A seller of racing-simulator cockpits wants to offer home racers and driver-training halls a set of four haptic motion actuators. One stands at each corner of the cockpit. Together they lift, tilt and shake it, so that the driver feels braking, kerbs, road and engine.

The cockpit's side rails are upright 40 × 80 slotted profile, with outer faces 620 mm apart. Each outer face has two 8 mm slots 40 mm apart, and is free at two places 960 mm apart. The set stands unfixed on carpet or hard floor.

The seller's control box gives 48 V, 1,500 W for the set, takes power back, and has a CAN port and a stop loop for each corner. Its leads end in M12 plugs, L-coded for power and A-coded for signals, and may be tugged with 100 N. A stop must work even if software hangs, and the driver must then come down gently. Lubrication must not need the actuators taken off.

The maker is a small machining and assembly shop that buys castings and mouldings. It can pay for one set of tools, shared by all four corners, and assembles by hand in an hour per actuator.

| Target | Value |
|---|---|
| Volume | 2,000 sets a year |
| Payload, cockpit and driver | 350 kg |
| Stroke; speed at full payload | 150 mm; 300 mm/s |
| Upward acceleration from rest, full payload | at least 0.9 g |
| Pitch; roll, each way | at least 8°; 10° |
| Vibration | up to 200 Hz |
| Height, lowered | at most 525 mm |
| Reach out from rail; length along rail | at most 155; 125 mm |
| Rail underside above floor, lowered | at most 85 mm |
| Mass of one actuator | at most 7.5 kg |
| Descent after a stop | at most 25 mm/s |
| Works cost without box | 1,600 euro a set |

---

### What one corner carries

A quarter of the payload is 87.5 kg. About 6 kg of each actuator rides with the cockpit, so a corner holds 93.5 × 9.81 = 917 N. Lifting at 0.9 g takes 1.9 × 917 = 1,742 N before any rotating part is accelerated.

Four legs over-determine a plane. A badly shared load can put well over a quarter on one corner, so I want about half as much again in continuous force.

### Lifting beside the rail

The rail may sit only 85 mm up when lowered, so a 150 mm stroke can't fit beneath it. The actuator stands outside the rail.

| Layout | At the brief's limits | Verdict |
|---|---|---|
| Motor in line above a ball screw | 495 mm high, 112 mm along the rail | chosen |
| Motor beside the screw, with belt | 60 mm column + 76 mm motor = 136 mm along the rail, over 125, or 35 + 67 + 76 = 178 mm out from it, over 155; the belt's stretch lies in the 200 Hz path | loses |
| Crank of 75 mm with gearbox | 1,742 × 0.075 = 131 N m, or 52:1 from a 2.5 N m motor; backlash knocks at each reversal | loses |

### Screw lead against motor speed

I take a 48 V frameless motor: 1.27 N m at 10 A, 3,600 rpm, and 2.5 N m at the drive's 20 A. A 5 mm lead gives 3,600 × 5 / 60 = 300 mm/s. A 4 mm lead would need 4,500 rpm. A 10 mm lead would need 1.62 N m just to hold, above the rating.

The rotor is only 32 mm across, because the spindle's inertia already counts as 113 kg at the rod. At 0.9 g that adds 998 N, making 2,740 N.

| At one screw, 90% efficient | Needed | Available |
|---|---|---|
| Hold 917 N | 0.81 N m | 1.27 N m |
| Lift at 0.9 g, 2,740 N | 2.42 N m | 2.5 N m |
| 300 mm/s | 3,600 rpm | 3,600 rpm |

### Keeping thrust out of the motor

Two 7201 angular-contact bearings hold the 16 × 5 screw in a bearing housing. A backlash-free jaw coupling joins it to the motor, whose two 6001 bearings carry only the rotor and a 40 N preload.

Thrust pushes the bearing housing up, off the column, so four M4 screws hold it down. The rubber bumpers should stop a full-speed overrun with under 10 kN, an estimate still to be tested. That is 2,500 N a screw, or 285 MPa over 8.78 mm².

### Guiding a rod that is fully out

The rod is 35 mm steel tube with a 28 mm bore, so the screw runs down inside it. A 20 mm bush guides it at the bottom. Two composite rings on the piston run in the column's 50 mm bore, and a key stops the piston turning.

Fully out, the ball at the foot is 181 mm from the bush's middle, and the rings are only 44 mm above it. A side force of 600 N puts 5.1 × 600 = 3,060 N on the bush, or 4.4 MPa over 35 × 20. The rod sees 600 × 181 / 2,485 = 44 MPa in bending.

### Feet that have to wander

The actuator axes stand 960 by 764 mm apart. At full roll the feet spread to √(764² + 150²) = 778.6 mm, so each moves 7.3 mm. A plain ball foot would scrub over the floor or strain the frame.

Each foot therefore has an 18 mm ball and an acetal disc that slides in a rubber-soled cup, 8 mm each way. A foam ring centres it with about 50 N/mm. That gives 365 N at full roll. Disc friction adds 0.25 × 917 = 229 N, which makes up the 600 N above. On a raised leg the lean sets 177 N of the weight against this; on a lowered one it adds to it, but there the rod is in.

### Coming down without power

A holding brake would add cost and leave the driver in the air. Instead a relay's break contacts short the windings. With a 40 mm stack of 0.35 ohm, a corner holding 1,400 N would sink at 26 mm/s, and at 34 mm/s with windings at 100 °C, whose resistance is 1.31 times as high. The stack is therefore 65 mm long, with fewer, thicker turns that keep the torque constant and speed. Counting 15 mm of end turn to each pass through the stack, its resistance is 0.35 × (65 + 15) / (40 + 15) × (40 / 65)² = 0.19 ohm, and I specify at most 0.2.

The load drives the screw back with 0.66 N m, and the shorted motor turns at 1.5 × 0.2 × 0.66 / 0.127² = 12 rad/s, or 10 mm/s. A corner holding 1,400 N sinks at 15 mm/s, at 19.5 mm/s with hot windings, and at 19.5 / 0.92² = 23 mm/s once heat has weakened the magnets by some 8%. Leads and relay contacts may add 16 milliohm before this reaches 25 mm/s. The stop loop is the only supply of the gate drivers and the relay coil, so software can't override it.

### One set of tools for four corners

All four actuators are identical; those on one side stand turned by 180°. At 8,000 or more of each piece a year, dies and moulds pay. Milling the column from solid would start from a 2.5 kg block, so the cost aim decides for an extrusion.

| Pieces | Material | Process |
|---|---|---|
| Foot, bracket, bearing housing, motor flange, motor housing, end shield | A380 | die-cast; all but the bracket then turned |
| Column, end cap | 6063-T6 | extruded, machined |
| Piston | 6061-T6 | turned, hard anodised |
| Rod | C45 tube | turned, ground, chromed |
| Guide key | C45 | sawn, milled |
| Ball stud | 42CrMo4 | turned |
| Rod plug, gland | 11SMnPb30 | turned |
| Rotor shaft | stainless 303 | turned, ground |
| Floor cup | PA6-GF30 | moulded |
| Glide disc, ball seat, keeper | acetal | moulded |
| Front cover, top cap | PC-ABS V0 | moulded |
| Light window; side lenses | PC | moulded; cut from strip |
| Socket plate | DX51D | stamped, bent |
| Floor pad, bumpers, centring ring, thermal pad | rubber, NBR, foam, silicone | die-cut |
| Drive board, encoder board | FR4 | reflowed |

The castings need draft, and their bearing seats and pilots are turned afterwards. The motor's stator and rotor, ball screw, bearings, coupling, bush, wiper, sockets and screws are bought.

### Heat, boards and leads

Holding takes 6.4 A, and 1.5 × 6.4² × 0.2 = 12.3 W of copper loss. The stator is shrunk into the motor housing, which spreads this heat. The drive board stands in front of it on a thermal pad. The encoder board reads a magnet on the shaft's upper end.

Both M12 sockets, L-coded for power and A-coded for signals, point down under the head. No lead inside the head crosses a moving joint. A 100 W resistor takes the peaks of lowering, and the control box takes the rest.

### Building and greasing

1. Join rod, piston and ball nut; add the bearing housing and lower coupling hub.
2. Slide the column over the piston and fit the end cap.
3. Build the motor as a unit, plug it onto the coupling and tighten four M5 tie bolts. At 130 mm they are longer than stock screws, so a screw maker heads them to order, 32,000 a year.
4. Fit boards, sockets, covers, foot and bracket.

Four M8 screws hold the bracket in the rail's slots. With the rod in, the grease nipple stands behind the column's breather plug, so greasing needs only that plug removed.

### Check against the brief

| Target | Verdict |
|---|---|
| 2,000 sets a year | met in choice of process: dies, moulds and extrusions |
| 350 kg | met by the motor: 917 N a corner if evenly shared; one corner can hold 1,400 N; the strength of the bracket and its screws, with the rail 72 mm off the axis, is still to be calculated |
| 150 mm | met |
| 300 mm/s | to be tested: calculated with no spare motor speed; 4 × 917 × 0.3 / 0.9 + 49 W copper loss = 1,270 W of 1,500 W, before iron, drive and guide losses |
| 0.9 g | not shown: 2.42 of 2.5 N m from rest with the load evenly shared, before guide and seal friction, which must be worked out; if it takes over 0.08 N m, the drive must give more than 20 A; the supply can't sustain it at speed |
| Pitch 8°, roll 10° | met: 8.9° and 11.1° |
| 200 Hz | to be tested, after working out the resonances of coupling, screw and bracket |
| Height 525 mm | met: 495 mm |
| Out 155, along 125 mm | met: 139 and 112 mm |
| Rail underside 85 mm | met: 72 mm |
| 7.5 kg | met: 7.1 kg, of which about 0.25 kg is board parts, leads, paint and grease |
| Descent 25 mm/s | met in steady descent with cold windings and an evenly shared load, at 10 mm/s by calculation; not shown at a hot corner holding 1,400 N, where 23 mm/s becomes 23 / 0.9 = 25.6 mm/s with a loss-free screw, so the windings need less resistance; to be tested with 1,400 N on one corner and hot windings, and with cold ones for a stop while lowering at 300 mm/s, where inductance weakens the braking |
| 100 N on a lead | met for a straight pull: 42 MPa in the socket plate's bend, against a tensile strength of at least 270 MPa; a sideways tug is to be tested |
| Unfixed on carpet or hard floor | not shown: at full roll the sole needs a friction of 594 / 917 = 0.65; its grip on both floors must be measured, and the foam ring made softer if it falls short |
| Greasing in place | met for the ball nut; the thrust bearings have no grease point, so their grease life is to be tested |
| One set of tools | met |
| One hour's assembly | to be tested |
| 1,600 euro | not costed, and the longer motor, its tie bolts and the skirt add to it; served by the extruded column, shared tools, and no brake or limit switch |

Four weak spots stay open, above all the crushing that the third can cause. The guide is short at full stroke; its wear must be worked out, and lengthening it can use the 30 mm of height still free. The drives must keep the two diagonal sums of stroke equal, or the frame twists; how much it can bear, and a cut-out before that, have to be settled. With no brake, the cockpit can't stay raised without power. Its rails, 222 mm up at full stroke, sink to 72 mm and can crush a hand or a child, so a stiff folding skirt down to the floor must close off the underside and the four feet; its cost is still to be worked out, and it is to be tried at full stroke, pitch and roll. With no limit switch, each drive finds zero by running gently onto its upper bumper; how closely that repeats is to be tested.

The model below doesn't have the skirt yet, so the need to keep hands and children out is missed, and this holds up its release. The skirt's folds, its fixing to the cockpit and its way round feet and leads have to be worked out.

design.py (build123d, millimetres) builds the pieces and their assembly, and ends with product, the parts list, where each made piece names the folder of its shop programs. Its other words: bodies: what moves as one, the first standing still; joins: how the copies of a body hold; joints: a tree, each at 0 in the pose drawn; stops: copies that meet at the end of a range; loops: pins that close a linkage; couples: gears, screws, belts and cables; cables: drawn only; order: each copy with the way it comes from, and how far; show: about six seconds of the product at work; carries: the load of its use; yearly: how many are made in a year; spec: the ratings, loads, sizes and flows of such a product; drives: what moves each axis; tools: tool points with their payload; unit: two parts of one bought reducer or screw; tolerances: datums, sizes and fits that matter, by piece. Part 1 of 3:

FILE: design.py
"""Set of four haptic motion actuators, 150 mm stroke, standing round a racing cockpit.

Each actuator is drawn about its own upright axis, with +y toward the cockpit. Names that end in _Z are heights above the floor with the rod in.
"""
import functools
import math

from build123d import *


# The set
SPAN_X, SPAN_Y = 960, 764
HEIGHT, STROKE = 495, 150
DRAFT = 1  # degrees; also the head's taper
LEAN = math.tan(math.radians(DRAFT))
LEAD_IN, CAST_R = 0.5, 0.8
CLEAR = {3: 3.4, 4: 4.5, 5: 5.5, 6: 6.6, 8: 9}  # ISO 273 medium
PITCH = {3: 0.5, 4: 0.7, 5: 0.8, 6: 1, 8: 1.25, 10: 1.5}
SINK = {3: 6.72, 4: 8.96}  # ISO 10642 heads

# Floor cup and foot
PAD_D, PAD_T = 98, 2
CUP_D, CUP_RIM_D, CUP_BORE, CUP_H, CUP_BAND = 100, 85, 80, 27, 6
CUP_FLOOR, CUP_WALL, CUP_CORE_H, CUP_LEDGE = 2.5, 2.4, 18.5, 2
GLIDE_D, GLIDE_T, GLIDE_EDGE, GLIDE_SINK, GLIDE_RECESS, GLIDE_PLAY = 32, 3.5, 1, 0.8, 1.2, 0.3  # a flat disc, screwed into a recess under the foot
GLIDE_Z = PAD_T + CUP_FLOOR
FOOT_Z = GLIDE_Z + GLIDE_T
FOOT_D, FOOT_CROWN_D, FOOT_H, FOOT_RIM = 64, 32, 24, (17, 21)
FOOT_HUB_D, FOOT_FLOOR = 38, 5
GLIDE = (CUP_BORE - FOOT_D) / 2  # each way, until the foot's rim meets the cup; the span between the feet grows with tilt
RING_D, RING_BORE, RING_T, RING_Z = 81.5, 36.5, 12, 12  # microcellular polyurethane of 450 kg/m3, squeezed between cup and hub; it centres and cushions the foot with about 50 N/mm
BALL_D, BALL_PLAY, SOCKET_D, SOCKET_CONE, SEAT_H, SEAT_WELL_D, KEEPER_H = 18, 0.2, 24, 5.5, 11, 4, 4.2
BALL_Z = FOOT_Z + FOOT_FLOOR + SEAT_H
GATE_FLAT = SOCKET_D / 2 - 0.7  # keeps the gate's vestige off the socket's wall
CLIP_T, CLIP_GROOVE_D, CLIP_GROOVE_W = 1.2, 25.2, 1.3  # DIN 472 for a 24 bore
CLIP_Z = BALL_Z + KEEPER_H + 0.3
STUD_M, STUD_THREAD_L, STUD_COLLAR_D, STUD_FLATS, STUD_COLLAR, STUD_NECK_R = 10, 14, 15, 13, (10, 13.5), 1.5

# Rod, piston and ball screw
FINE, RELIEF_W = 1.5, 3  # pitch and run-out of the rod's threads
PLUG_Z = BALL_Z + STUD_COLLAR[1]
PLUG_D, PLUG_COLLAR, PLUG_M, PLUG_H, PIN_D, PIN_DEPTH, PLUG_PIN_R = 34.6, 2.5, 30, 18.5, 4, 4, 11
ROD_Z = PLUG_Z + PLUG_COLLAR
ROD_M, ROD_D, ROD_BORE, ROD_L, ROD_THREAD_L, ROD_NUT_ROOM = 35, 34.92, 28, 206, 15, 28.6  # 35 f7 once chromed
PISTON_D, PISTON_H, PISTON_THREAD_L, PISTON_TAP = 49, 31, 16, 12
PISTON_Z = ROD_Z + ROD_L - PISTON_THREAD_L
WEAR_D, WEAR_T, WEAR_W, WEAR_GROOVE_D, WEAR_GROOVE_W, WEAR_AT = 49.92, 1.5, 8, 46.88, 8.2, (10.5, 21)  # as far from the bush as the piston allows
LEAD, SCREW_D, SCREW_L = 5, 16, 215
JOURNAL_D, JOURNAL_L, LOCK_THREAD_L, DRIVE_END_D, DRIVE_END_L, DRIVE_FLAT = 12, 20, 10, 10, 11, 4
NUT_D, NUT_L, NUT_FLANGE_D, NUT_FLANGE_T, NUT_FLATS, NUT_PCD = 28, 38, 48, 10, 40, 38  # outline to DIN 69051 form B
NUT_M, NUT_SINK_D, NUT_SINK = 4, 7.5, 4.5  # the heads are sunk, so that the whole flange meets the bumper
NUT_HOLES = [(NUT_PCD / 2 * math.cos(math.radians(a)), NUT_PCD / 2 * math.sin(math.radians(a))) for a in range(45, 360, 90)]
NIPPLE_M, NIPPLE_L, NIPPLE_AT, GREASE_WAY_D = 6, 6, 5.5, 2.5  # with the rod in, the nipple stands behind the breather plug
NUT_Z = PISTON_Z + PISTON_H

# Column, end cap and bracket
END_CAP_Z, COLUMN_Z, HEAD_Z = 37, 52, 285
COLUMN_L = HEAD_Z - COLUMN_Z
COLUMN_W, COLUMN_FACE_W, NOTCH_X, NOTCH_Y, RAIL_W, RAIL_Y, COLUMN_R = 60, 38, 24, -21, 52, 37, 1
SLOT_X, SLOT_W = 13, 8.2
SLOT_LIP, SLOT_DEPTH, SLOT_ROOM = 3.5, 9.6, 14
SPARE_NUT_Z = (220, 255)
BORE, BORE_COAT, PILOT_PLAY = 50, 0.03, 0.04  # hard anodising closes the bore by its own thickness
PORTS = [(sx * 25, sy * 16) for sx in (-1, 1) for sy in (-1, 1)]  # M4 screw ports
PORT_M, PORT_D, PORT_TAP, COLUMN_VOID_AT, COLUMN_VOID_D = 4, 3.3, 16, 24, 6
BREATHER_M, BREATHER_L, BREATHER_Z = 10, 4.5, 268  # thread and length
KEY_W, KEY_T, KEY_BACK, KEY_Z, KEY_L, KEY_PLAY, KEY_GROOVE_W = 8, 6, 27.5, 80, 190, 0.2, 8.4
KEY_LEAD = (1.5, 5)  # across and along: the key's nose and the keyway's mouth find each other
END_CAP_T = COLUMN_Z - END_CAP_Z
END_CAP_H, END_CAP_BORE, END_CAP_SINK_D, END_CAP_SINK = 32.5, 36, 7.5, 7
BUSH_D, BUSH_L, BUSH_AT, WIPER_D, WIPER_H = 39, 20, 8.5, 45, 7
BUSH_OVERSIZE, WIPER_OVERSIZE, LIP_D = 0.06, 0.3, 34.2  # as sold, for seats of H7 and H8
LOWER_BUMPER, UPPER_BUMPER = (48, 38, 8), (42, 24, 10)  # outside, bore, thickness
BRACKET_Z, BRACKET_W, BRACKET_H, BRACKET_DEPTH, BRACKET_WEB, BRACKET_T, BRACKET_WALL = 112, 112, 80, 35, 66, 5, 4
WEB_HOLES = [(sx * SLOT_X, sy * 17.5) for sx in (-1, 1) for sy in (-1, 1)]
EAR_HOLES = [(sx * 47, sy * 20) for sx in (-1, 1) for sy in (-1, 1)]  # 40-series profile, slots 40 apart
KEY_SCREW_Z = (BRACKET_Z - 18, BRACKET_Z + 18)

# Head
FLANGE_Z, FLANGE_T, CAP_Z = 360.5, 3, 475
MOTOR_Z = FLANGE_Z + FLANGE_T
MOTOR_L = CAP_Z - MOTOR_Z
HEAD_W, HEAD_BACK, HEAD_FRONT, HEAD_R = 85.7, 43.35, -67, 5  # at the cap's seam
SEAM_Y, SHOULDER_Y, FACET_W = -26, -55, 17
COVER_WALL, HOUSING_FRONT, SIDE_TAP, FRONT_TAP = 2.5, -39, 6.5, 5.5
COVER_SCREW_Y, COVER_SCREW_Z = -32, (296, 396, 467)
SOCKET_Z, SOCKET_Y, SOCKET_X, SOCKET_L, SOCKET_PIN_L = 297, -54, 12.5, 11, 4  # M12 connectors to IEC 61076
SOCKET_M, SOCKET_FLAT, SOCKET_PLAY = 16, 7, 0.2  # a flat on the thread keeps each from turning in its hole
PLATE_T, PLATE_BEND_R, PLATE_GAP, PLATE_FLANGE, PLATE_SCREW_Z = 2, 2, 0.4, (58, 16), 308
LENS_W, LENS_T, LENS_L = 18, 1, 188
LIGHT_SLOT_W, LIGHT_SLOT_Z = 5, (392, 464)
CAP_WALL, CAP_GAP, DECK_H, CAP_BACK_H, CROWN_W, CROWN_Y = 2, 0.2, 11, 16.5, 54, (-8, 35)
CAP_H = HEIGHT - CAP_Z
SCOOP_BACK_W, SCOOP_FRONT_W = 42, 78
WINDOW_W, WINDOW_H, WINDOW_AT = 26, 4.5, 14.6
CAP_SCREWS = [(sx * 35.5, y) for sx in (-1, 1) for y in (-20, 34)]
CAP_SINK_D, CAP_BOSS_D, CAP_SEAT = 6.2, 9.4, 7.5

# Bearing housing and coupling
HOUSING_H = FLANGE_Z - HEAD_Z
HOUSING_WALL, HOUSING_FLOOR, SPIGOT_L, BARREL_D, BARREL_BORE, RIB_T, RIB_H = 3.5, 6, 4, 42.5, 35, 3, 32
THRUST = (12, 32, 10)  # 7201
THRUST_Z, WEB_T, WEB_BORE, PILOT_D, PILOT_L = 288, 4, 26, 36, 5
GLAND_M, GLAND_PITCH, GLAND_H, GLAND_THREAD_L, GLAND_BORE, GLAND_PIN_R = 36, 1, 7, 5.5, 19, 13.5
GLAND_Z = THRUST_Z - GLAND_H
TIE_BOLTS = [(sx * x, y) for sx in (-1, 1) for x, y in ((24, -33.5), (25, 35.5))]
TIE_M, TIE_BOSS_D, TIE_TAP, LUG = 5, 8.5, 14.5, (12, 6, 9)
COUPLING_D, COUPLING_L, HUB_L, CLAMP_X, CLAMP_SEAT, ACCESS_D, SPIDER_PLAY = 25, 34, 11, 8.5, 3, 6, 0.5
COUPLING_Z = THRUST_Z + JOURNAL_L + LOCK_THREAD_L  # each hub stops on its shaft's shoulder
RESISTOR, RESISTOR_Z, RESISTOR_EAR = (58, 24, 4), 326, 2  # flat, so that the plugs above it come off over it

# Motor
RADIAL = (12, 28, 8)  # 6001
STATOR_D, STATOR_BORE, STACK, END_TURNS, AIR_GAP, ROTOR_BORE, STATOR_SLOTS, POLES = 70, 33, 65, 8, 0.5, 18, 12, 10  # a slim rotor, for low inertia; a long stack, for a slow descent with shorted windings
STATOR_Z, STATOR_SHRINK = 380, 0.08
REAR_BEARING_Z, WAVE_H = 463.5, 1.5
FRONT_BEARING_Z = FLANGE_Z + WAVE_H  # on the wave washer, which presses the rotor up against the end shield
MOTOR_BORE, MOTOR_MOUTH_D, RING_H, RING_WALL, HUB_D, HUB_BORE = 68.5, 71, 3, 3, 36, 22
MOTOR_SCREWS, MOTOR_TAP, FLANGE_SINK = [(-36.7, -12), (36.7, -12)], 6.5, 0.2  # two at each end clock flange and end shield and make the motor a unit
MOTOR_BARREL_D, MOTOR_WEB_T, TIE_GROOVE_W, LEAD_HOLE_D, LEAD_HOLE_Z = 76, 6.2, 6, 10, 465
GROMMET_D, GROMMET_BORE, GROMMET_GROOVE, GROMMET_LIP = 13, 7, 4, 1.5
SHAFT_Z, SHAFT_TOP_Z, SHAFT_D, SHAFT_COLLAR_D = COUPLING_Z + COUPLING_L - HUB_L, 477.5, 16, 21
MAGNET_D, MAGNET_T, MAGNET_SEAT_D, MAGNET_DEPTH = 6, 2.5, 6.05, 2
SHIELD_T, SHIELD_W, SHIELD_Y, SHIELD_R, BOSS_D = 3, 79.6, (-38, 40.7), 3.5, 7.5
TIE_PAD, TIE_PAD_T = (26, 15), 6.5  # the shield's rear corners bridge the motor housing's pockets; the tie bolts are tightened to 3 N m
TIE_SEATS = [(x, y, TIE_PAD_T if y > 0 else SHIELD_T) for x, y in TIE_BOLTS]

# Boards
BOARD_T, BOARD_HOLE = 1.6, 3.2
DRIVE_W, DRIVE_H, DRIVE_Z, DRIVE_Y, DRIVE_NOTCH = 72, 112, 416, -42, (15, 22)
DRIVE_SCREW_X, DRIVE_SCREW_Z, BOARD_BOSS_D = 31, COVER_SCREW_Z[1:], 6
THERMAL_PAD, THERMAL_PAD_R, THERMAL_PAD_T, THERMAL_PAD_Z = (40, 22), 2, 3.5, 423  # squeezed to 3 by the board
ENCODER_W, ENCODER_Y, ENCODER_AT, ENCODER_NOTCH = 62, (-10, 24), 5.5, (7.5, 8)
ENCODER_SCREWS = [(-21, 19.5), (21, 19.5)]
POWER_PINS, BRAKE_PINS, MOTOR_PINS, BUS_X, LINK_X = (-16.5, -11.5), (-1.98, 1.98), (-3.5, 0, 3.5), 14, 15  # headers of the XT30, VH, MR30 and GH kinds
WINDING_SENSOR_X, RESISTOR_SENSOR_X = -12.2, 25  # GH headers for the two thermistors
BRAKE_OHMS, PLUG_AXIS, PLUG_DEPTH = 5.6, 2.6, 13.3
SIDE_LAMPS = [(sx * 32, sx * dy + 12) for sx in (-1, 1) for dy in (-24, -8, 8, 24)]
WINDOW_LAMPS = [(-4.5, -4.7), (4.5, -4.7)]

# The customer's cockpit, of 40 x 80 profile with 8 mm slots
PROFILE, PROFILE_LIP, PROFILE_DEPTH = 40, 4.5, 12.2
FRAME_X, FRAME_Y = (-705, 660), SPAN_Y / 2 - RAIL_Y - BRACKET_DEPTH
FRAME_TOP = BRACKET_Z + PROFILE
UPRIGHT_X, UPRIGHT_Z = -338, (65, 720)
WHEEL_X, WHEEL_Z, WHEEL_D, GRIP_D = -143, 832, 284, 28
BASE_X, BASE_W, BASE_H = (-400, -295), 130, 122
PEDAL_X, PEDAL_PITCH, PEDAL_H, PEDAL_LEAN = -600, 130, 180, 22
SEAT_X, SEAT_Y, SEAT_Z = (-10, 530), 210, 232
SEAT_BACK = [(250, 330, 430, 215, 60), (330, 328, 494, 245, 60), (430, 322, 523, 262, 60), (513, 335, 540, 265, 60), (600, 382, 555, 262, 60), (690, 417, 567, 256, 60),
             (740, 436, 567, 254, 55), (790, 424, 563, 262, 45), (840, 434, 554, 256, 30), (868, 444, 553, 240, 25), (886, 462, 556, 205, 22)]  # height, front edge, back, half width, thickness
SEAT_NECK = [(860, 462, 560, 172, 24), (900, 468, 570, 158, 22), (940, 483, 576, 140, 22), (992, 492, 569, 116, 30)]
SEAT_HEAD = [(978, 486, 566, 112, 55), (1000, 477, 571, 122, 70), (1060, 483, 562, 116, 60), (1120, 490, 544, 106, 42), (1142, 494, 538, 92, 34), (1152, 502, 530, 70, 20)]
SEAT_BASE = [(-45, 250, 335, 225), (-20, 240, 358, 243), (60, 236, 386, 250), (160, 234, 406, 250), (280, 234, 420, 248), (370, 238, 420, 236), (420, 250, 400, 205)]  # x, underside, top, half width

LOW = (Align.CENTER, Align.CENTER, Align.MIN)
HIGH = (Align.CENTER, Align.CENTER, Align.MAX)
CUT = Mode.SUBTRACT


# Sketches that several pieces share

def outline(points, plane=Plane.XY):
    """A closed outline; a third number rounds that corner."""
    with BuildSketch() as sketch:
        with BuildLine():
            Polyline([p[:2] for p in points], close=True)
        make_face()
        for x, y, r in (p for p in points if len(p) == 3):
            fillet(sketch.vertices().sort_by_distance((x, y, 0))[0], r)
    face = sketch.face()
    return plane * (face if face.normal_at().Z > 0 else -face)


def half_section(*runs):
    """Half of a turned piece's section, from runs of (radius, z)."""
    return outline([p for run in runs for p in run], Plane.XZ)


def both_sides(points):
    """The right half of an outline, and its mirror image."""
    return points + [(-p[0], *p[1:]) for p in reversed(points)]


def half_width(z):
    return HEAD_W / 2 - (CAP_Z - z) * LEAN


def back(z):
    return HEAD_BACK - (CAP_Z - z) * LEAN


def side(y, z):
    """The front cover's outer flank, which leans in toward the front and toward the floor."""
    return half_width(z) - (SEAM_Y - y) * LEAN


def housing_plan(z):
    """The head behind its front cover, with a rebate for the cover on each side."""
    return both_sides([(side(HOUSING_FRONT, z) - COVER_WALL, HOUSING_FRONT, 1.5), (half_width(z) - COVER_WALL, SEAM_Y), (half_width(z), SEAM_Y), (half_width(z), back(z), HEAD_R)])


def nose_plan(z, rear):
    return [(side(SHOULDER_Y, z) - FACET_W, HEAD_FRONT), (side(SHOULDER_Y, z), SHOULDER_Y), (side(rear, z), rear)]


def facet(sx):
    """The middle of a facet of the front cover: x across it, y up along it, z outward."""
    (x0, y0), (x1, y1), _ = nose_plan((HEAD_Z + CAP_Z) / 2, SEAM_Y)
    up = Vector(sx * LEAN, 0, 1).normalized()
    out = Vector(x1 - x0, sx * (y1 - y0), 0).cross(up).normalized()
    return Plane((sx * (x0 + x1) / 2, (y0 + y1) / 2, (CAP_Z - HEAD_Z) / 2), x_dir=up.cross(out), z_dir=out)


def column_outline(slots):
    w = COLUMN_W / 2
    points = [(COLUMN_FACE_W / 2, -w, COLUMN_R), (NOTCH_X, NOTCH_Y, COLUMN_R), (w, NOTCH_Y, COLUMN_R), (w, w, COLUMN_R), (RAIL_W / 2, w, COLUMN_R), (RAIL_W / 2, RAIL_Y, COLUMN_R)]
    if slots:
        flank = [(SLOT_W / 2, RAIL_Y), (SLOT_W / 2, RAIL_Y - SLOT_LIP), (SLOT_ROOM / 2, RAIL_Y - SLOT_LIP), (SLOT_ROOM / 2, RAIL_Y - SLOT_DEPTH + 2), (SLOT_ROOM / 2 - 2, RAIL_Y - SLOT_DEPTH)]
        points += [(SLOT_X + x, y, 0.4) for x, y in both_sides(flank)]
    return both_sides(points)


def tapped(d, depth):
    """A blind tapped hole at the current locations: the thread, and the tap drill with its point below it."""
    core, drilled = (d - PITCH[d]) / 2, depth + 2 * PITCH[d]
    with BuildPart(mode=Mode.PRIVATE) as hole:
        revolve(half_section([(0, 1), (d / 2, 1), (d / 2, -depth), (core, -depth), (core, -drilled), (0, -drilled - core * math.tan(math.radians(20)))]), Axis.Z)
    return hole.part


def countersink(d, depth, above):
    with BuildPart(mode=Mode.PRIVATE) as hole:
        revolve(half_section([(0, above), (SINK[d] / 2, above), (SINK[d] / 2, -0.1), (CLEAR[d] / 2, (CLEAR[d] - SINK[d]) / 2 - 0.1), (CLEAR[d] / 2, -depth), (0, -depth)]), Axis.Z)
    return hole.part


def facing(x, y, z, out):
    """A place on a wall, with z pointing out of it."""
    return Plane((x, y, z), z_dir=out).location


def circles(shape, *places):
    """The round edges on the axis at these (radius, z)."""
    return [edge for edge in shape.edges().filter_by(GeomType.CIRCLE) for r, z in places if abs(edge.radius - r) + (edge.arc_center - Vector(0, 0, z)).length < 0.01]


def ring(outside, bore, height):
    with BuildPart(mode=Mode.PRIVATE) as part:
        with BuildSketch():
            Circle(outside / 2)
            Circle(bore / 2, mode=CUT)
        extrude(amount=height)
    return part.part


# Foot

def make_floor_pad():
    with BuildPart() as pad:
        Cylinder(PAD_D / 2, PAD_T, align=LOW)
    return pad.part


def make_floor_cup():
    r, band, bore, well, ledge = CUP_D / 2, CUP_D / 2 - 2 * CUP_BAND * LEAN, CUP_BORE / 2, CUP_BORE / 2 - CUP_LEDGE, RING_Z - PAD_T
    cone = band - (band - CUP_RIM_D / 2) * (CUP_CORE_H - CUP_BAND) / (CUP_H - CUP_BAND)
    with BuildPart() as cup:
        revolve(half_section(
            [(0, 0), (well + CUP_WALL - 0.3, 0), (well + CUP_WALL, ledge - CUP_WALL), (bore + CUP_WALL - 0.4, ledge - 1), (bore + CUP_WALL - 0.2, CUP_CORE_H)],  # cored from below
            [(cone - CUP_WALL + 0.2, CUP_CORE_H), (band - CUP_WALL, CUP_BAND - 0.5), (r - CUP_WALL, 0), (r, 0), (band, CUP_BAND), (CUP_RIM_D / 2, CUP_H, 1), (bore, CUP_H, 0.5)],
            [(bore - (CUP_H - ledge) * LEAN, ledge, 0.6), (well, ledge, 0.6), (well - (ledge - CUP_FLOOR) * LEAN, CUP_FLOOR, 1.2), (0, CUP_FLOOR)]), Axis.Z)  # a ledge for the centring ring
    return cup.part


def make_glide_disc():
    r = GLIDE_D / 2
    with BuildPart() as disc:
        revolve(half_section([(0, 0), (r - GLIDE_EDGE, 0), (r, GLIDE_EDGE), (r - 2 * (GLIDE_T - GLIDE_EDGE) * LEAN, GLIDE_T), (0, GLIDE_T)]), Axis.Z)
        with Locations(facing(0, 0, GLIDE_SINK - 0.1, (0, 0, -1))):
            add(countersink(3, GLIDE_T, GLIDE_SINK), mode=CUT)
    return disc.part


def make_centring_ring():
    with BuildPart() as foam:
        add(ring(RING_D, RING_BORE, RING_T))
    return foam.part


FOOT_CORING = [(10, 0), (10.5, 4.4, 0.9), (12.9, 4.4, 0.9), (13.4, 0)]  # a ring above the glide disc
FOOT_UNDERSIDE = [(0, 0), *FOOT_CORING, ((GLIDE_D + GLIDE_PLAY) / 2, 0), ((GLIDE_D + GLIDE_PLAY) / 2 + 0.2, -GLIDE_RECESS)]
FOOT_OUTSIDE = [(FOOT_HUB_D / 2 - 1.5 * FOOT_RIM[0] * LEAN, -GLIDE_RECESS, 1), (FOOT_HUB_D / 2, FOOT_RIM[0], 1), (FOOT_D / 2 - 0.2, FOOT_RIM[0]), (FOOT_D / 2, FOOT_RIM[1]), (FOOT_CROWN_D / 2, FOOT_H)]
FOOT_INSIDE = [(SOCKET_D / 2 + LEAD_IN, FOOT_H), (SOCKET_D / 2, FOOT_H - LEAD_IN), (SOCKET_D / 2, FOOT_FLOOR + SOCKET_CONE), (SOCKET_D / 2 - SOCKET_CONE, FOOT_FLOOR), (0, FOOT_FLOOR)]


def make_foot():
    with BuildPart() as foot:
        revolve(half_section(FOOT_UNDERSIDE, FOOT_OUTSIDE, FOOT_INSIDE), Axis.Z)
        Hole(3 / 2)  # M3, for the glide disc
        with Locations((0, 0, CLIP_Z - FOOT_Z)):
            Cylinder(CLIP_GROOVE_D / 2, CLIP_GROOVE_W, align=LOW, mode=CUT)
    return foot.part


def make_ball_seat():
    r = (SOCKET_D - BALL_PLAY) / 2
    with BuildPart() as seat:
        revolve(half_section([(SEAT_WELL_D / 2, 0), (r - SOCKET_CONE, 0), (r - 0.05, SOCKET_CONE), (r, SEAT_H), (SEAT_WELL_D / 2 + 2 * SEAT_H * LEAN, SEAT_H)]), Axis.Z)
        with Locations((0, 0, SEAT_H)):
            Sphere((BALL_D + BALL_PLAY) / 2, mode=CUT)
        split(bisect_by=Plane((GATE_FLAT, 0, SEAT_H), z_dir=(-1, 0, LEAN)))
    return seat.part


def make_ball_keeper():
    with BuildPart() as keeper:
        Cone((SOCKET_D - BALL_PLAY) / 2, (SOCKET_D - BALL_PLAY) / 2 - KEEPER_H * LEAN, KEEPER_H, align=LOW)
        Sphere((BALL_D + BALL_PLAY) / 2, mode=CUT)
        split(bisect_by=Plane((GATE_FLAT, 0, 0), z_dir=(-1, 0, -LEAN)))
    return keeper.part


def relieved(d, pitch, shoulder, end, width):
    """An outside thread from its shoulder to its end: run-out groove, thread, chamfer."""
    way, root = math.copysign(1, end - shoulder), d / 2 - 0.75 * pitch
    return [(root, shoulder), (root, shoulder + way * width), (d / 2, shoulder + way * width), (d / 2, end - way * 0.75 * pitch), (root, end)]


STUD_NECK = (math.sqrt((BALL_D / 2 + STUD_NECK_R) ** 2 - (STUD_COLLAR[0] - STUD_NECK_R) ** 2), STUD_COLLAR[0] - STUD_NECK_R)  # centre of the neck's radius
STUD_BALL_END = tuple(v * BALL_D / (BALL_D + 2 * STUD_NECK_R) for v in STUD_NECK)
STUD_SHANK = [(STUD_COLLAR_D / 2, STUD_COLLAR[0]), (STUD_COLLAR_D / 2, STUD_COLLAR[1])] + relieved(STUD_M, PITCH[STUD_M], STUD_COLLAR[1], STUD_COLLAR[1] + STUD_THREAD_L, RELIEF_W)


def make_ball_stud():
    with BuildPart() as stud:
        with BuildSketch(Plane.XZ):
            with BuildLine():
                ThreePointArc((0, -BALL_D / 2), (BALL_D / 2, 0), STUD_BALL_END)
                ThreePointArc(STUD_BALL_END, (STUD_NECK[0] - STUD_NECK_R, STUD_NECK[1]), (STUD_NECK[0], STUD_COLLAR[0]))
                Polyline((STUD_NECK[0], STUD_COLLAR[0]), *STUD_SHANK, (0, STUD_SHANK[-1][1]), (0, -BALL_D / 2))
            make_face()
        revolve(axis=Axis.Z)
        with Locations(*[(s * (STUD_FLATS / 2 + 1), 0, STUD_COLLAR[0]) for s in (-1, 1)]):
            Box(2, STUD_COLLAR_D, STUD_COLLAR[1] - STUD_COLLAR[0], align=LOW, mode=CUT)
    return stud.part


# Rod and piston

PLUG_OUTSIDE = [(PLUG_D / 2 - LEAD_IN, 0), (PLUG_D / 2, LEAD_IN), (PLUG_D / 2, PLUG_COLLAR)] + relieved(PLUG_M, FINE, PLUG_COLLAR, PLUG_H, RELIEF_W)


def make_rod_plug():
    with BuildPart() as plug:
        revolve(half_section([(STUD_M / 2, 0)], PLUG_OUTSIDE, [(STUD_M / 2, PLUG_H)]), Axis.Z)
        with PolarLocations(PLUG_PIN_R, 2):
            Cylinder(PIN_D / 2, PIN_DEPTH, align=LOW, mode=CUT)  # for a pin spanner
    return plug.part


ROD_SHOULDER = ROD_L - ROD_THREAD_L - RELIEF_W
ROD_TAPPED = PLUG_H - PLUG_COLLAR + 1
ROD_OUTSIDE = [(ROD_D / 2 - LEAD_IN, 0), (ROD_D / 2, 2 * LEAD_IN), (ROD_D / 2, ROD_SHOULDER)] + relieved(ROD_M, FINE, ROD_SHOULDER, ROD_L, RELIEF_W)


def make_rod():
    with BuildPart() as rod:
        revolve(half_section([(ROD_BORE / 2, 0)], ROD_OUTSIDE, [(ROD_BORE / 2, ROD_L)]), Axis.Z)
        Cylinder(PLUG_M / 2, ROD_TAPPED, align=LOW, mode=CUT)
        with Locations((0, 0, ROD_TAPPED)):
            Cylinder(PLUG_M / 2 + 0.2, RELIEF_W, align=LOW, mode=CUT)
        with Locations((0, 0, ROD_L)):
            Cylinder(ROD_NUT_ROOM / 2, ROD_THREAD_L, align=HIGH, mode=CUT)
    return rod.part


PISTON_OUTSIDE = [(PISTON_D / 2 - LEAD_IN, 0), (PISTON_D / 2, LEAD_IN), (PISTON_D / 2, PISTON_H - LEAD_IN), (PISTON_D / 2 - LEAD_IN, PISTON_H)]
KEYWAY_FLOOR, KEYWAY_W = KEY_BACK - KEY_T - 0.5, KEY_W + KEY_PLAY
KEYWAY_FLANK = [(KEYWAY_W / 2 + KEY_LEAD[0], 0), (KEYWAY_W / 2, KEY_LEAD[1]), (KEYWAY_W / 2, PISTON_H)]


def make_piston():
    with BuildPart() as piston:
        revolve(half_section([(NUT_D / 2, 0)], PISTON_OUTSIDE, [(NUT_D / 2 + LEAD_IN, PISTON_H), (NUT_D / 2, PISTON_H - LEAD_IN)]), Axis.Z)
        Cylinder(ROD_M / 2, PISTON_THREAD_L, align=LOW, mode=CUT)
        with Locations((0, 0, PISTON_THREAD_L)):
            Cylinder(ROD_M / 2 + 0.2, RELIEF_W, align=HIGH, mode=CUT)
        with Locations(*[(0, 0, z) for z in WEAR_AT]):
            add(ring(BORE, WEAR_GROOVE_D, WEAR_GROOVE_W), mode=CUT)
        extrude(outline(both_sides(KEYWAY_FLANK), Plane.XZ.offset(-KEYWAY_FLOOR)), KEY_T, dir=(0, 1, 0), mode=CUT)
        with Locations(*[(x, y, PISTON_H) for x, y in NUT_HOLES]):
            add(tapped(NUT_M, PISTON_TAP), mode=CUT)
    return piston.part


# Column

def column_section(bore):
    with BuildSketch(mode=Mode.PRIVATE) as section:
        add(outline(column_outline(slots=True)))
        Circle(bore / 2, mode=CUT)
        Rectangle(KEY_GROOVE_W, KEY_BACK, align=(Align.CENTER, Align.MIN), mode=CUT)
        with Locations(*PORTS):
            Circle(PORT_D / 2, mode=CUT)
        with Locations((-COLUMN_VOID_AT, COLUMN_VOID_AT), (COLUMN_VOID_AT, COLUMN_VOID_AT)):
            Circle(COLUMN_VOID_D / 2, mode=CUT)
    return section.face()


def make_column():
    with BuildPart() as column:
        extrude(column_section(BORE), COLUMN_L, dir=(0, 0, 1))
        for end in (Location((0, 0, COLUMN_L)), Location((0, 0, 0), (180, 0, 0))):
            with Locations(end):
                Cone(BORE / 2 - LEAD_IN, BORE / 2 + LEAD_IN, 2 * LEAD_IN, align=HIGH, mode=CUT)
                with Locations(*PORTS):
                    Cylinder(PORT_M / 2, PORT_TAP, align=HIGH, mode=CUT)
        with Locations(*[facing(0, RAIL_Y, z - COLUMN_Z, (0, 1, 0)) for z in KEY_SCREW_Z]):
            CounterSinkHole(CLEAR[4] / 2, SINK[4] / 2, RAIL_Y - BORE / 2, 90)
        with Locations(facing(-COLUMN_W / 2, 0, BREATHER_Z - COLUMN_Z, (-1, 0, 0))):
            Hole(BREATHER_M / 2, COLUMN_W / 4)
    return column.part


def make_guide_key():
    with BuildPart() as key:
        extrude(outline(both_sides([(KEY_W / 2, 0), (KEY_W / 2, KEY_L - KEY_LEAD[1]), (KEY_W / 2 - KEY_LEAD[0], KEY_L)]), Plane.XZ), KEY_T, dir=(0, -1, 0))
        with Locations(*[facing(0, 0, z - KEY_Z, (0, 1, 0)) for z in KEY_SCREW_Z]):
            Hole(2)
    return key.part


SPIGOT_R = (BORE - BORE_COAT - PILOT_PLAY) / 2
END_CAP_SPIGOT = [(SPIGOT_R - LEAD_IN, END_CAP_H), (SPIGOT_R, END_CAP_H - LEAD_IN), (SPIGOT_R, END_CAP_T), (COLUMN_W, END_CAP_T)]
BUSH_SEAT = [(BUSH_D / 2 + LEAD_IN, END_CAP_H), (BUSH_D / 2, END_CAP_H - LEAD_IN), (BUSH_D / 2, BUSH_AT), (END_CAP_BORE / 2, BUSH_AT)]
WIPER_SEAT = [(WIPER_D / 2 + LEAD_IN, 0), (WIPER_D / 2, LEAD_IN), (WIPER_D / 2, WIPER_H), (END_CAP_BORE / 2, WIPER_H)]


def make_end_cap():
    with BuildPart() as cap:
        extrude(outline(column_outline(slots=False)), END_CAP_H)
        revolve(half_section(END_CAP_SPIGOT, [(COLUMN_W, END_CAP_H)]), Axis.Z, mode=CUT)
        revolve(half_section([(0, END_CAP_H)], BUSH_SEAT, WIPER_SEAT[::-1], [(0, 0)]), Axis.Z, mode=CUT)
        with Locations(*[facing(x, y, 0, (0, 0, -1)) for x, y in PORTS]):
            CounterBoreHole(CLEAR[4] / 2, END_CAP_SINK_D / 2, END_CAP_SINK, END_CAP_T)
    return cap.part


def make_lower_bumper():
    with BuildPart() as bumper:
        add(ring(*LOWER_BUMPER))
    return bumper.part


def make_upper_bumper():
    with BuildPart() as bumper:
        add(ring(*UPPER_BUMPER))
    return bumper.part


def make_bracket():
    """A flaring tub; z runs from the column to the cockpit's rail."""
    flare = (BRACKET_H - BRACKET_WEB) / BRACKET_DEPTH
    with BuildPart() as bracket:
        for z in (0, BRACKET_DEPTH - 1):
            with BuildSketch(Plane.XY.offset(z)):
                RectangleRounded(BRACKET_WEB + flare * z - 1, BRACKET_WEB + flare * z - 1, 5)
        loft()
        with BuildSketch(Plane.XY.offset(BRACKET_DEPTH)):
            RectangleRounded(BRACKET_W, BRACKET_H, 3)
        extrude(amount=-BRACKET_T, taper=3 * DRAFT)
        for z in (BRACKET_T, BRACKET_DEPTH):
            with BuildSketch(Plane.XY.offset(z)):
                RectangleRounded(BRACKET_WEB + flare * z - 2 * BRACKET_WALL - 1, BRACKET_WEB + flare * z - 2 * BRACKET_WALL - 1, 3)
        loft(mode=CUT)
        fillet(bracket.edges().filter_by_position(Axis.Z, BRACKET_T - 0.01, BRACKET_T + 0.01), 2)
        fillet(bracket.faces().filter_by(Axis.Z).filter_by_position(Axis.Z, BRACKET_DEPTH - BRACKET_T - 0.01, BRACKET_DEPTH - BRACKET_T + 0.01)[0].inner_wires()[0].edges(), CAST_R)
        with Locations(*WEB_HOLES):
            Cone(CLEAR[6] / 2, CLEAR[6] / 2 + 4 * BRACKET_T * LEAN, BRACKET_T, align=LOW, mode=CUT)
        with Locations(*[(x, y, BRACKET_DEPTH - BRACKET_T) for x, y in EAR_HOLES]):
            Cone(CLEAR[8] / 2, CLEAR[8] / 2 + 4 * BRACKET_T * LEAN, BRACKET_T, align=LOW, mode=CUT)
    return bracket.part


# Head

THRUST_AT = THRUST_Z - HEAD_Z
WEB_AT = THRUST_AT + 2 * THRUST[2]
GLAND_RELIEF = (THRUST_AT - 2.2, THRUST_AT - 0.2)
HOUSING_SPIGOT = [(SPIGOT_R - LEAD_IN, -SPIGOT_L), (SPIGOT_R, LEAD_IN - SPIGOT_L), (SPIGOT_R, 0)]
THRUST_SEAT = [(GLAND_M / 2, -SPIGOT_L), (GLAND_M / 2, GLAND_RELIEF[1]), (THRUST[1] / 2 + LEAD_IN, GLAND_RELIEF[1]), (THRUST[1] / 2, GLAND_RELIEF[1] + LEAD_IN), (THRUST[1] / 2, WEB_AT),
               (WEB_BORE / 2, WEB_AT), (WEB_BORE / 2, WEB_AT + WEB_T)]
PILOT_SEAT = [(PILOT_D / 2 + LEAD_IN, HOUSING_H), (PILOT_D / 2, HOUSING_H - LEAD_IN), (PILOT_D / 2, HOUSING_H - PILOT_L - 0.5), (0, HOUSING_H - PILOT_L - 0.5)]
FRONT_HOLES = [(x, 0) for x, y in TIE_BOLTS if y < 0]  # into the tie bolts' bosses


def housing_front(z):
    """The bearing housing's front wall at that height, with z pointing out of it."""
    return Plane((0, HOUSING_FRONT + (FLANGE_Z - z) * LEAN, z), x_dir=(1, 0, 0), z_dir=(0, -1, -LEAN)).location


def bearing_housing_shell():
    """Walls, floor, barrel, ribs and bosses, as the die forms them."""
    depth = HOUSING_H - HOUSING_FLOOR
    w, rear = half_width(FLANGE_Z) - HOUSING_WALL, back(FLANGE_Z) - HOUSING_WALL
    inside = both_sides([(w - COVER_WALL, HOUSING_FRONT + HOUSING_WALL, 2.5), (w - COVER_WALL, SEAM_Y + HOUSING_WALL), (w, SEAM_Y + 2 * HOUSING_WALL), (w, rear, 3)])
    with BuildPart(mode=Mode.PRIVATE) as room:
        extrude(outline(inside, Plane.XY.offset(HOUSING_H)), -depth, taper=DRAFT)
        with Locations((0, 0, HOUSING_FLOOR)):
            Cone(BARREL_D / 2 + depth * LEAN, BARREL_D / 2, depth, align=LOW, mode=CUT)
            with Locations(*TIE_BOLTS):
                Cone(TIE_BOSS_D / 2 + 0.55 * depth * LEAN, TIE_BOSS_D / 2, depth, align=LOW, mode=CUT)
        with BuildSketch(Plane.XY.offset(HOUSING_FLOOR)):
            with GridLocations(2 * (w - COVER_WALL - LUG[0] / 2), 0, 2, 1), Locations((0, COVER_SCREW_Y)):
                Rectangle(*LUG[:2])  # for the cover's screws
        extrude(amount=LUG[2], taper=3 * DRAFT, mode=CUT)
        with BuildSketch(Plane.XY.offset(HOUSING_FLOOR)):
            Rectangle(HEAD_W, RIB_T + 1)
            Rectangle(RIB_T + 1, HEAD_W)
        extrude(amount=RIB_H, taper=1.5 * DRAFT, mode=CUT)
        fillet(room.edges().filter_by_position(Axis.Z, HOUSING_FLOOR - 0.01, HOUSING_FLOOR + 0.01), CAST_R)
    with BuildPart(mode=Mode.PRIVATE) as shell:
        extrude(outline(housing_plan(FLANGE_Z), Plane.XY.offset(HOUSING_H)), -HOUSING_H, taper=DRAFT)
        add(room.part, mode=CUT)
        with Locations((0, 0, HOUSING_H)):
            Cone(BARREL_BORE / 2 - (HOUSING_H - WEB_AT - WEB_T) * LEAN, BARREL_BORE / 2, HOUSING_H - WEB_AT - WEB_T, align=HIGH, mode=CUT)
    return shell.part


def cover_screw(sx, z, inner=False):
    """Where a cover screw meets the cover's flank, or the housing under it."""
    return (sx * (side(COVER_SCREW_Y, z) - COVER_WALL * inner), COVER_SCREW_Y, z)


def make_bearing_housing():
    with BuildPart() as housing:
        add(bearing_housing_shell())
        revolve(half_section([(0, -SPIGOT_L)], HOUSING_SPIGOT, [(0, 0)]), Axis.Z)
        revolve(half_section([(0, -SPIGOT_L)], THRUST_SEAT, [(0, WEB_AT + WEB_T)]), Axis.Z, mode=CUT)
        revolve(half_section([(0, HOUSING_H)], PILOT_SEAT), Axis.Z, mode=CUT)
        with Locations((0, 0, GLAND_RELIEF[0])):
            Cylinder(GLAND_M / 2 + 0.2, GLAND_RELIEF[1] - GLAND_RELIEF[0], align=LOW, mode=CUT)
        with Locations(*PORTS):
            Cylinder(CLEAR[4] / 2, HOUSING_FLOOR, align=LOW, mode=CUT)
        with Locations(*[(x, y, HOUSING_H) for x, y in TIE_BOLTS]):
            add(tapped(TIE_M, TIE_TAP), mode=CUT)
        with Locations(facing(CLAMP_X, HOUSING_FRONT, COUPLING_Z + HUB_L / 2 - HEAD_Z, (0, -1, 0))):
            Hole(ACCESS_D / 2, -HOUSING_FRONT - HUB_L)  # for the key of the coupling's clamp screw
        with Locations(*[Pos(0, 0, -HEAD_Z) * housing_front(z) for z in (PLATE_SCREW_Z, RESISTOR_Z)]):
            with Locations(*FRONT_HOLES):
                add(tapped(3, FRONT_TAP), mode=CUT)
        for sx in (-1, 1):
            with Locations(Pos(0, 0, -HEAD_Z) * facing(*cover_screw(sx, COVER_SCREW_Z[0], inner=True), (sx, 0, 0))):
                add(tapped(3, SIDE_TAP), mode=CUT)
    return housing.part


GLAND_OUTSIDE = [(GLAND_M / 2 - 0.7, 0), (GLAND_M / 2, 0.7), (GLAND_M / 2, GLAND_THREAD_L - 0.7), (GLAND_M / 2 - 0.7, GLAND_THREAD_L), (THRUST[1] / 2 - 0.3, GLAND_THREAD_L), (THRUST[1] / 2 - 0.3, GLAND_H)]
GLAND_INSIDE = [(WEB_BORE / 2, GLAND_H), (WEB_BORE / 2, GLAND_H - 1), (GLAND_BORE / 2, GLAND_H - 1), (GLAND_BORE / 2, 0)]


def make_gland():
    with BuildPart() as gland:
        revolve(half_section(GLAND_OUTSIDE, GLAND_INSIDE), Axis.Z)
        with PolarLocations(GLAND_PIN_R, 2):
            Cylinder(PIN_D / 2, PIN_DEPTH, align=LOW, mode=CUT)  # for a pin spanner
    return gland.part


PILOT_R, FLANGE_RING_R, SHIELD_RING_R = (PILOT_D - PILOT_PLAY) / 2, (MOTOR_BORE - PILOT_PLAY) / 2, (MOTOR_MOUTH_D - PILOT_PLAY) / 2
FLANGE_PILOT = [(PILOT_R - LEAD_IN, -PILOT_L), (PILOT_R, LEAD_IN - PILOT_L), (PILOT_R, 0)]
FLANGE_RING = [(FLANGE_RING_R - LEAD_IN, FLANGE_T + RING_H), (FLANGE_RING_R, FLANGE_T + RING_H - LEAD_IN), (FLANGE_RING_R, FLANGE_T)]
FLANGE_TROUGH = [(FLANGE_RING_R - RING_WALL - 0.3, FLANGE_T), (FLANGE_RING_R - RING_WALL, FLANGE_T + RING_H)]
FLANGE_HUB_H = WAVE_H + RADIAL[2]
FLANGE_HUB = [(HUB_D / 2 - 0.4, FLANGE_HUB_H), (HUB_D / 2, FLANGE_T)]
SLIDING_SEAT_R = (RADIAL[1] + 0.01) / 2
FLANGE_SEAT = [(SLIDING_SEAT_R + LEAD_IN, FLANGE_HUB_H), (SLIDING_SEAT_R, FLANGE_HUB_H - LEAD_IN), (SLIDING_SEAT_R, 0), (HUB_BORE / 2, 0), (HUB_BORE / 2, -PILOT_L)]


def make_motor_flange():
    with BuildPart() as flange:
        extrude(outline(housing_plan(MOTOR_Z), Plane.XY.offset(FLANGE_T)), -FLANGE_T, taper=DRAFT)
        revolve(half_section([(0, -PILOT_L)], FLANGE_PILOT, FLANGE_HUB[::-1], [(0, FLANGE_HUB_H)]), Axis.Z)
        revolve(half_section(FLANGE_TROUGH, FLANGE_RING), Axis.Z)
        fillet(circles(flange, FLANGE_HUB[1], FLANGE_TROUGH[0]), CAST_R)
        revolve(half_section([(0, FLANGE_HUB_H)], FLANGE_SEAT, [(0, -PILOT_L)]), Axis.Z, mode=CUT)
        with Locations(*TIE_BOLTS):
            Hole(CLEAR[TIE_M] / 2)
        with Locations(*[facing(x, y, 0, (0, 0, -1)) for x, y in MOTOR_SCREWS]):
            CounterSinkHole(CLEAR[3] / 2, SINK[3] / 2 + FLANGE_SINK, FLANGE_T, 90)
    return flange.part


REAR_POCKET = [(5, 40.8, 2.8), (39.6, 39.4, 3), (40, 6, 2.8), (28.6, 28.6, 36)]  # through each rear corner, round the tie bolt
FRONT_POCKET = [(20.4, HOUSING_FRONT), (21.2, -16), (37.5, -16), (37.9, SEAM_Y), (HEAD_W, SEAM_Y), (HEAD_W, HOUSING_FRONT)]  # each front corner is open, but for two webs that take the screws
STATOR_AT, STATOR_SEAT_R = STATOR_Z - MOTOR_Z, (STATOR_D - STATOR_SHRINK) / 2
MOTOR_BORES = [(MOTOR_MOUTH_D / 2 + LEAD_IN, MOTOR_L), (MOTOR_MOUTH_D / 2, MOTOR_L - LEAD_IN), (MOTOR_MOUTH_D / 2, STATOR_AT + STACK + 2), (STATOR_SEAT_R, STATOR_AT + STACK),
               (STATOR_SEAT_R, STATOR_AT), (MOTOR_BORE / 2, STATOR_AT), (MOTOR_BORE / 2, LEAD_IN), (MOTOR_BORE / 2 + LEAD_IN, 0)]
BOARD_BOSSES = [(sx * DRIVE_SCREW_X, DRIVE_Y, z - MOTOR_Z) for sx in (-1, 1) for z in DRIVE_SCREW_Z]


def motor_housing_shell():
    """The outside with its pockets, grooves and bosses, as the die forms it."""
    web = [(HOUSING_FRONT, MOTOR_WEB_T / 2), (0, MOTOR_WEB_T / 2 - 1.5 * HOUSING_FRONT * LEAN)]
    with BuildPart(mode=Mode.PRIVATE) as pockets:
        for sx in (-1, 1):
            extrude(outline([(sx * x, y) for x, y in FRONT_POCKET]), MOTOR_L)
        Cylinder(MOTOR_BARREL_D / 2, MOTOR_L, align=LOW, mode=CUT)
        for z in DRIVE_SCREW_Z:
            extrude(outline([(y, z - MOTOR_Z + t) for y, t in web] + [(y, z - MOTOR_Z - t) for y, t in web[::-1]], Plane.YZ), HEAD_W, both=True, mode=CUT)
        with BuildSketch(Plane.XY.offset(MOTOR_L)):  # a seat for the end shield under the front tie bolts
            add(outline(both_sides([(DRIVE_SCREW_X - 1.5, HOUSING_FRONT), (DRIVE_SCREW_X, 0)])))
        extrude(amount=DRIVE_SCREW_Z[1] - CAP_Z, mode=CUT)
    with BuildPart(mode=Mode.PRIVATE) as shell:
        loft([outline(housing_plan(z), Plane.XY.offset(z - MOTOR_Z)) for z in (MOTOR_Z, CAP_Z)])
        add(pockets.part, mode=CUT)
        for sx in (-1, 1):
            extrude(outline([(sx * x, y, r) for x, y, r in REAR_POCKET], Plane.XY.offset(MOTOR_L)), -MOTOR_L, taper=0.8 * DRAFT, mode=CUT)  # leaves the tie bolt room at the bottom
        for x, y in TIE_BOLTS[::2]:  # the front tie bolts lie in open grooves
            groove = both_sides([(TIE_GROOVE_W / 2 + 0.3, HOUSING_FRONT - y), (TIE_GROOVE_W / 2 - 0.15, TIE_GROOVE_W / 2, 2.8)])
            extrude(Pos(x, y) * outline(groove), MOTOR_L, mode=CUT)
        with Locations(*[facing(*at, (0, -1, 0)) for at in BOARD_BOSSES]):
            Cone(BOARD_BOSS_D / 2 + 0.05, BOARD_BOSS_D / 2, HOUSING_FRONT - DRIVE_Y, align=HIGH)
    return shell.part


def make_motor_housing():
    with BuildPart() as housing:
        add(motor_housing_shell())
        revolve(half_section([(0, MOTOR_L)], MOTOR_BORES, [(0, 0)]), Axis.Z, mode=CUT)
        with Locations(*[facing(x, y, z, (0, 0, out)) for x, y in MOTOR_SCREWS for z, out in ((0, -1), (MOTOR_L, 1))]):
            add(tapped(3, MOTOR_TAP), mode=CUT)
        with Locations(facing(0, HOUSING_FRONT, LEAD_HOLE_Z - MOTOR_Z, (0, -1, 0))):
            Hole(LEAD_HOLE_D / 2, LEAD_HOLE_D)
        with Locations(*[facing(*at, (0, -1, 0)) for at in BOARD_BOSSES]):
            add(tapped(3, FRONT_TAP), mode=CUT)
        with Locations(*[Pos(0, 0, -MOTOR_Z) * facing(*cover_screw(sx, z, inner=True), (sx, 0, 0)) for sx in (-1, 1) for z in COVER_SCREW_Z[1:]]):
            add(tapped(3, SIDE_TAP), mode=CUT)
    return housing.part


SHIELD_HUB_AT = REAR_BEARING_Z - CAP_Z
SHIELD_RING = [(SHIELD_RING_R - LEAD_IN, -RING_H), (SHIELD_RING_R, LEAD_IN - RING_H), (SHIELD_RING_R, 0)]
SHIELD_TROUGH = [(SHIELD_RING_R - RING_WALL - 0.3, 0), (SHIELD_RING_R - RING_WALL, -RING_H)]
SHIELD_HUB = [(HUB_D / 2 - 0.6, SHIELD_HUB_AT), (HUB_D / 2, 0)]
SHIELD_SEAT = [(SLIDING_SEAT_R + LEAD_IN, SHIELD_HUB_AT), (SLIDING_SEAT_R, SHIELD_HUB_AT + LEAD_IN), (SLIDING_SEAT_R, SHIELD_HUB_AT + RADIAL[2]), (HUB_BORE / 2, SHIELD_HUB_AT + RADIAL[2]),
               (HUB_BORE / 2, SHIELD_T)]


def end_shield_plate(underside=0):
    with BuildPart(mode=Mode.PRIVATE) as plate:
        with BuildSketch(Plane.XY.offset(underside)):
            with Locations((0, sum(SHIELD_Y) / 2)):
                RectangleRounded(SHIELD_W, SHIELD_Y[1] - SHIELD_Y[0], SHIELD_R)
        extrude(amount=TIE_PAD_T - underside, taper=3 * DRAFT)
        with BuildPart(mode=CUT) as relief:  # all but the two pads
            x, y = SHIELD_W / 2 - TIE_PAD[0], SHIELD_Y[1] - TIE_PAD[1]
            extrude(outline(both_sides([(SHIELD_W, -SHIELD_W), (SHIELD_W, y), (x, y, SHIELD_R), (x, SHIELD_W)]), Plane.XY.offset(TIE_PAD_T)), SHIELD_T - TIE_PAD_T, taper=3 * DRAFT)
            fillet(relief.edges().group_by(Axis.Z)[0], CAST_R)
        for places, top in ((CAP_SCREWS, CAP_SEAT), (ENCODER_SCREWS, ENCODER_AT)):
            with Locations(*[(x, y, SHIELD_T) for x, y in places]):
                Cone(BOSS_D / 2, BOSS_D / 2 - 3 * (top - SHIELD_T) * LEAN, top - SHIELD_T, align=LOW)
    return plate.part

def make_end_shield():
    with BuildPart() as shield:
        add(end_shield_plate())
        revolve(half_section([(0, SHIELD_HUB_AT)], SHIELD_HUB, [(0, 0)]), Axis.Z)
        revolve(half_section(SHIELD_TROUGH, SHIELD_RING), Axis.Z)
        fillet(circles(shield, SHIELD_HUB[1], SHIELD_TROUGH[0]), CAST_R)
        revolve(half_section([(0, SHIELD_HUB_AT)], SHIELD_SEAT, [(0, SHIELD_T)]), Axis.Z, mode=CUT)
        with Locations(*TIE_BOLTS):
            Cylinder(CLEAR[TIE_M] / 2, TIE_PAD_T, align=LOW, mode=CUT)
        with Locations(*MOTOR_SCREWS):
            Cylinder(CLEAR[3] / 2, SHIELD_T, align=LOW, mode=CUT)
        with Locations(*CAP_SCREWS, *ENCODER_SCREWS):
            Cylinder(1.5, CAP_SEAT, align=LOW, mode=CUT)
    return shield.part


ROTOR_Z, ROTOR_L = STATOR_Z - 1, STACK + 2
SHAFT_L = SHAFT_TOP_Z - SHAFT_Z
BEARING_SEAT_D = RADIAL[0] + 0.005  # k5
SHAFT_STEPS = [(DRIVE_END_D, SHAFT_Z + DRIVE_END_L), (BEARING_SEAT_D, FRONT_BEARING_Z + RADIAL[2]), (SHAFT_D, ROTOR_Z - 4), (SHAFT_COLLAR_D, ROTOR_Z), (ROTOR_BORE - 0.04, ROTOR_Z + ROTOR_L),
               (SHAFT_D, REAR_BEARING_Z), (BEARING_SEAT_D, SHAFT_TOP_Z)]  # diameter, and the height where it ends


def shaft_outside():
    """Each step, with a lead-in at the end from which a part is pushed on."""
    points, start = [], 0
    for k, (d, top) in enumerate(SHAFT_STEPS):
        r, end = d / 2, top - SHAFT_Z
        points += [(r - LEAD_IN, start), (r, start + LEAD_IN), (r, end)] if k < 4 else [(r, start), (r, end - LEAD_IN), (r - LEAD_IN, end)]
        start = end
    return points


def make_rotor_shaft():
    with BuildPart() as shaft:
        revolve(half_section([(0, 0)], shaft_outside(), [(0, SHAFT_L)]), Axis.Z)
        with Locations((0, 0, SHAFT_L)):
            Hole(MAGNET_SEAT_D / 2, MAGNET_DEPTH)
        with Locations((0, -DRIVE_FLAT, 0)):
            Box(DRIVE_END_D, DRIVE_END_D, DRIVE_END_L, align=(Align.CENTER, Align.MAX, Align.MIN), mode=CUT)
    return shaft.part


COVER_H = CAP_Z - HEAD_Z
COVER_EDGE = [(SEAM_Y - CAP_GAP + HOUSING_H * LEAN, 0), (SEAM_Y - CAP_GAP, HOUSING_H), (SEAM_Y - CAP_GAP, COVER_H)]  # follows the housings' rebate
LENS_SECTION = [(-LENS_W / 2, 0), (-LENS_W / 2, -0.3), (LENS_T - 0.3 - LENS_W / 2, -LENS_T), (LENS_W / 2 - LENS_T + 0.3, -LENS_T), (LENS_W / 2, -0.3), (LENS_W / 2, 0)]


def nose(inset=0, past=1):
    """The front cover's outer form, or the room inside it."""
    plans = []
    for z in (HEAD_Z - past, CAP_Z + past):
        with BuildSketch(Plane.XY.offset(z - HEAD_Z), mode=Mode.PRIVATE) as plan:
            add(outline(both_sides(nose_plan(z, 0))))
            if inset:
                offset(amount=-inset, kind=Kind.INTERSECTION)
        plans.append(plan.sketch.face())
    with BuildPart(mode=Mode.PRIVATE) as form:
        loft(plans)
    return form.part


def cover_side_view():
    fall = (SEAM_Y - HEAD_FRONT) * LEAN * 0.6  # the ends close in toward the front for the mould
    return outline([(HEAD_FRONT - 1, fall), *COVER_EDGE, (HEAD_FRONT - 1, COVER_H - fall)], Plane.YZ)


def light_slots():
    with BuildPart(mode=Mode.PRIVATE) as slots:
        for sx in (-1, 1):
            with BuildSketch(Plane.XZ.offset(-HEAD_FRONT)):
                with Locations(Location((facet(sx).origin.X, sum(LIGHT_SLOT_Z) / 2 - HEAD_Z), 90 - sx * DRAFT)):
                    SlotOverall(LIGHT_SLOT_Z[1] - LIGHT_SLOT_Z[0], LIGHT_SLOT_W)
            extrude(amount=HEAD_FRONT - SHOULDER_Y, taper=2 * DRAFT)
    return slots.part


def cover_screw_holes(reach=0):
    with BuildPart(mode=Mode.PRIVATE) as holes:
        for sx in (-1, 1):
            with Locations(*[Pos(0, 0, -HEAD_Z) * facing(*cover_screw(sx, z), (sx, 0, 0)) for z in COVER_SCREW_Z]):
                add(countersink(3, COVER_WALL + 0.1, 1 + reach))
    return holes.part


def make_front_cover():
    with BuildPart() as cover:
        add(nose())
        add(nose(COVER_WALL), mode=CUT)
        extrude(cover_side_view(), HEAD_W, both=True, mode=Mode.INTERSECT)
        for sx in (-1, 1):
            bed = [(-LENS_W / 2 - 1.4, 1), (LENS_T - 0.4 - LENS_W / 2, -LENS_T), (LENS_W / 2 - LENS_T + 0.4, -LENS_T), (LENS_W / 2 + 1.4, 1)]
            extrude(facet(sx) * outline(bed, Plane.XZ), COVER_H, both=True, mode=CUT)
        add(light_slots(), mode=CUT)
        add(cover_screw_holes(), mode=CUT)
    return cover.part


PLATE_HEEL = housing_front(SOCKET_Z).position.Y  # where the plate's two outer faces would meet
PLATE_BEND = 90 + DRAFT
PLATE_SETBACK = (PLATE_BEND_R + PLATE_T) * math.tan(math.radians(PLATE_BEND / 2))
PLATE_SIDE = side(SHOULDER_Y, SOCKET_Z) - COVER_WALL - PLATE_GAP
PLATE_SHELF = [(PLATE_SIDE - FACET_W + 1.6, HEAD_FRONT + COVER_WALL + PLATE_GAP, 2), (PLATE_SIDE, SHOULDER_Y + 1.6, 2), (PLATE_SIDE, PLATE_HEEL - PLATE_SETBACK - PLATE_T, 1),
               (PLATE_FLANGE[0] / 2, PLATE_HEEL - PLATE_SETBACK - PLATE_T, 0.8)]


def socket_section(play=0):
    """The connector's threaded neck, with its flat toward the housing."""
    with BuildSketch(mode=Mode.PRIVATE) as section:
        Circle((SOCKET_M + play) / 2)
        with Locations((0, SOCKET_FLAT + play / 2)):
            Rectangle(SOCKET_M, SOCKET_M, align=(Align.CENTER, Align.MIN), mode=CUT)
    return section.face()


def make_socket_plate():
    """An angle that closes the cover from below; its underside lies on z = 0."""
    width, height = PLATE_FLANGE
    inner, start = PLATE_HEEL - PLATE_T / math.cos(math.radians(DRAFT)), PLATE_HEEL - PLATE_SETBACK
    with BuildPart() as plate:
        extrude(outline(both_sides(PLATE_SHELF + [(width / 2, start)])), PLATE_T)
        extrude(outline([(start - 1, 0), (PLATE_HEEL, 0, PLATE_BEND_R + PLATE_T), (PLATE_HEEL - height * LEAN, height), (inner - height * LEAN, height),
                         (inner - PLATE_T * LEAN, PLATE_T, PLATE_BEND_R), (start - 1, PLATE_T)], Plane.YZ), width / 2, both=True)
        for sx in (-1, 1):
            extrude(Pos(sx * SOCKET_X, SOCKET_Y) * socket_section(SOCKET_PLAY), PLATE_T, dir=(0, 0, 1), mode=CUT)
        with Locations(Pos(0, 0, -SOCKET_Z) * housing_front(PLATE_SCREW_Z)), Locations(*FRONT_HOLES):
            Hole(CLEAR[3] / 2, 2 * PLATE_T)
    return plate.part


def make_side_lens():
    with BuildPart() as lens:
        extrude(outline(LENS_SECTION, Plane.XZ), LENS_L / 2, both=True)
    return lens.part
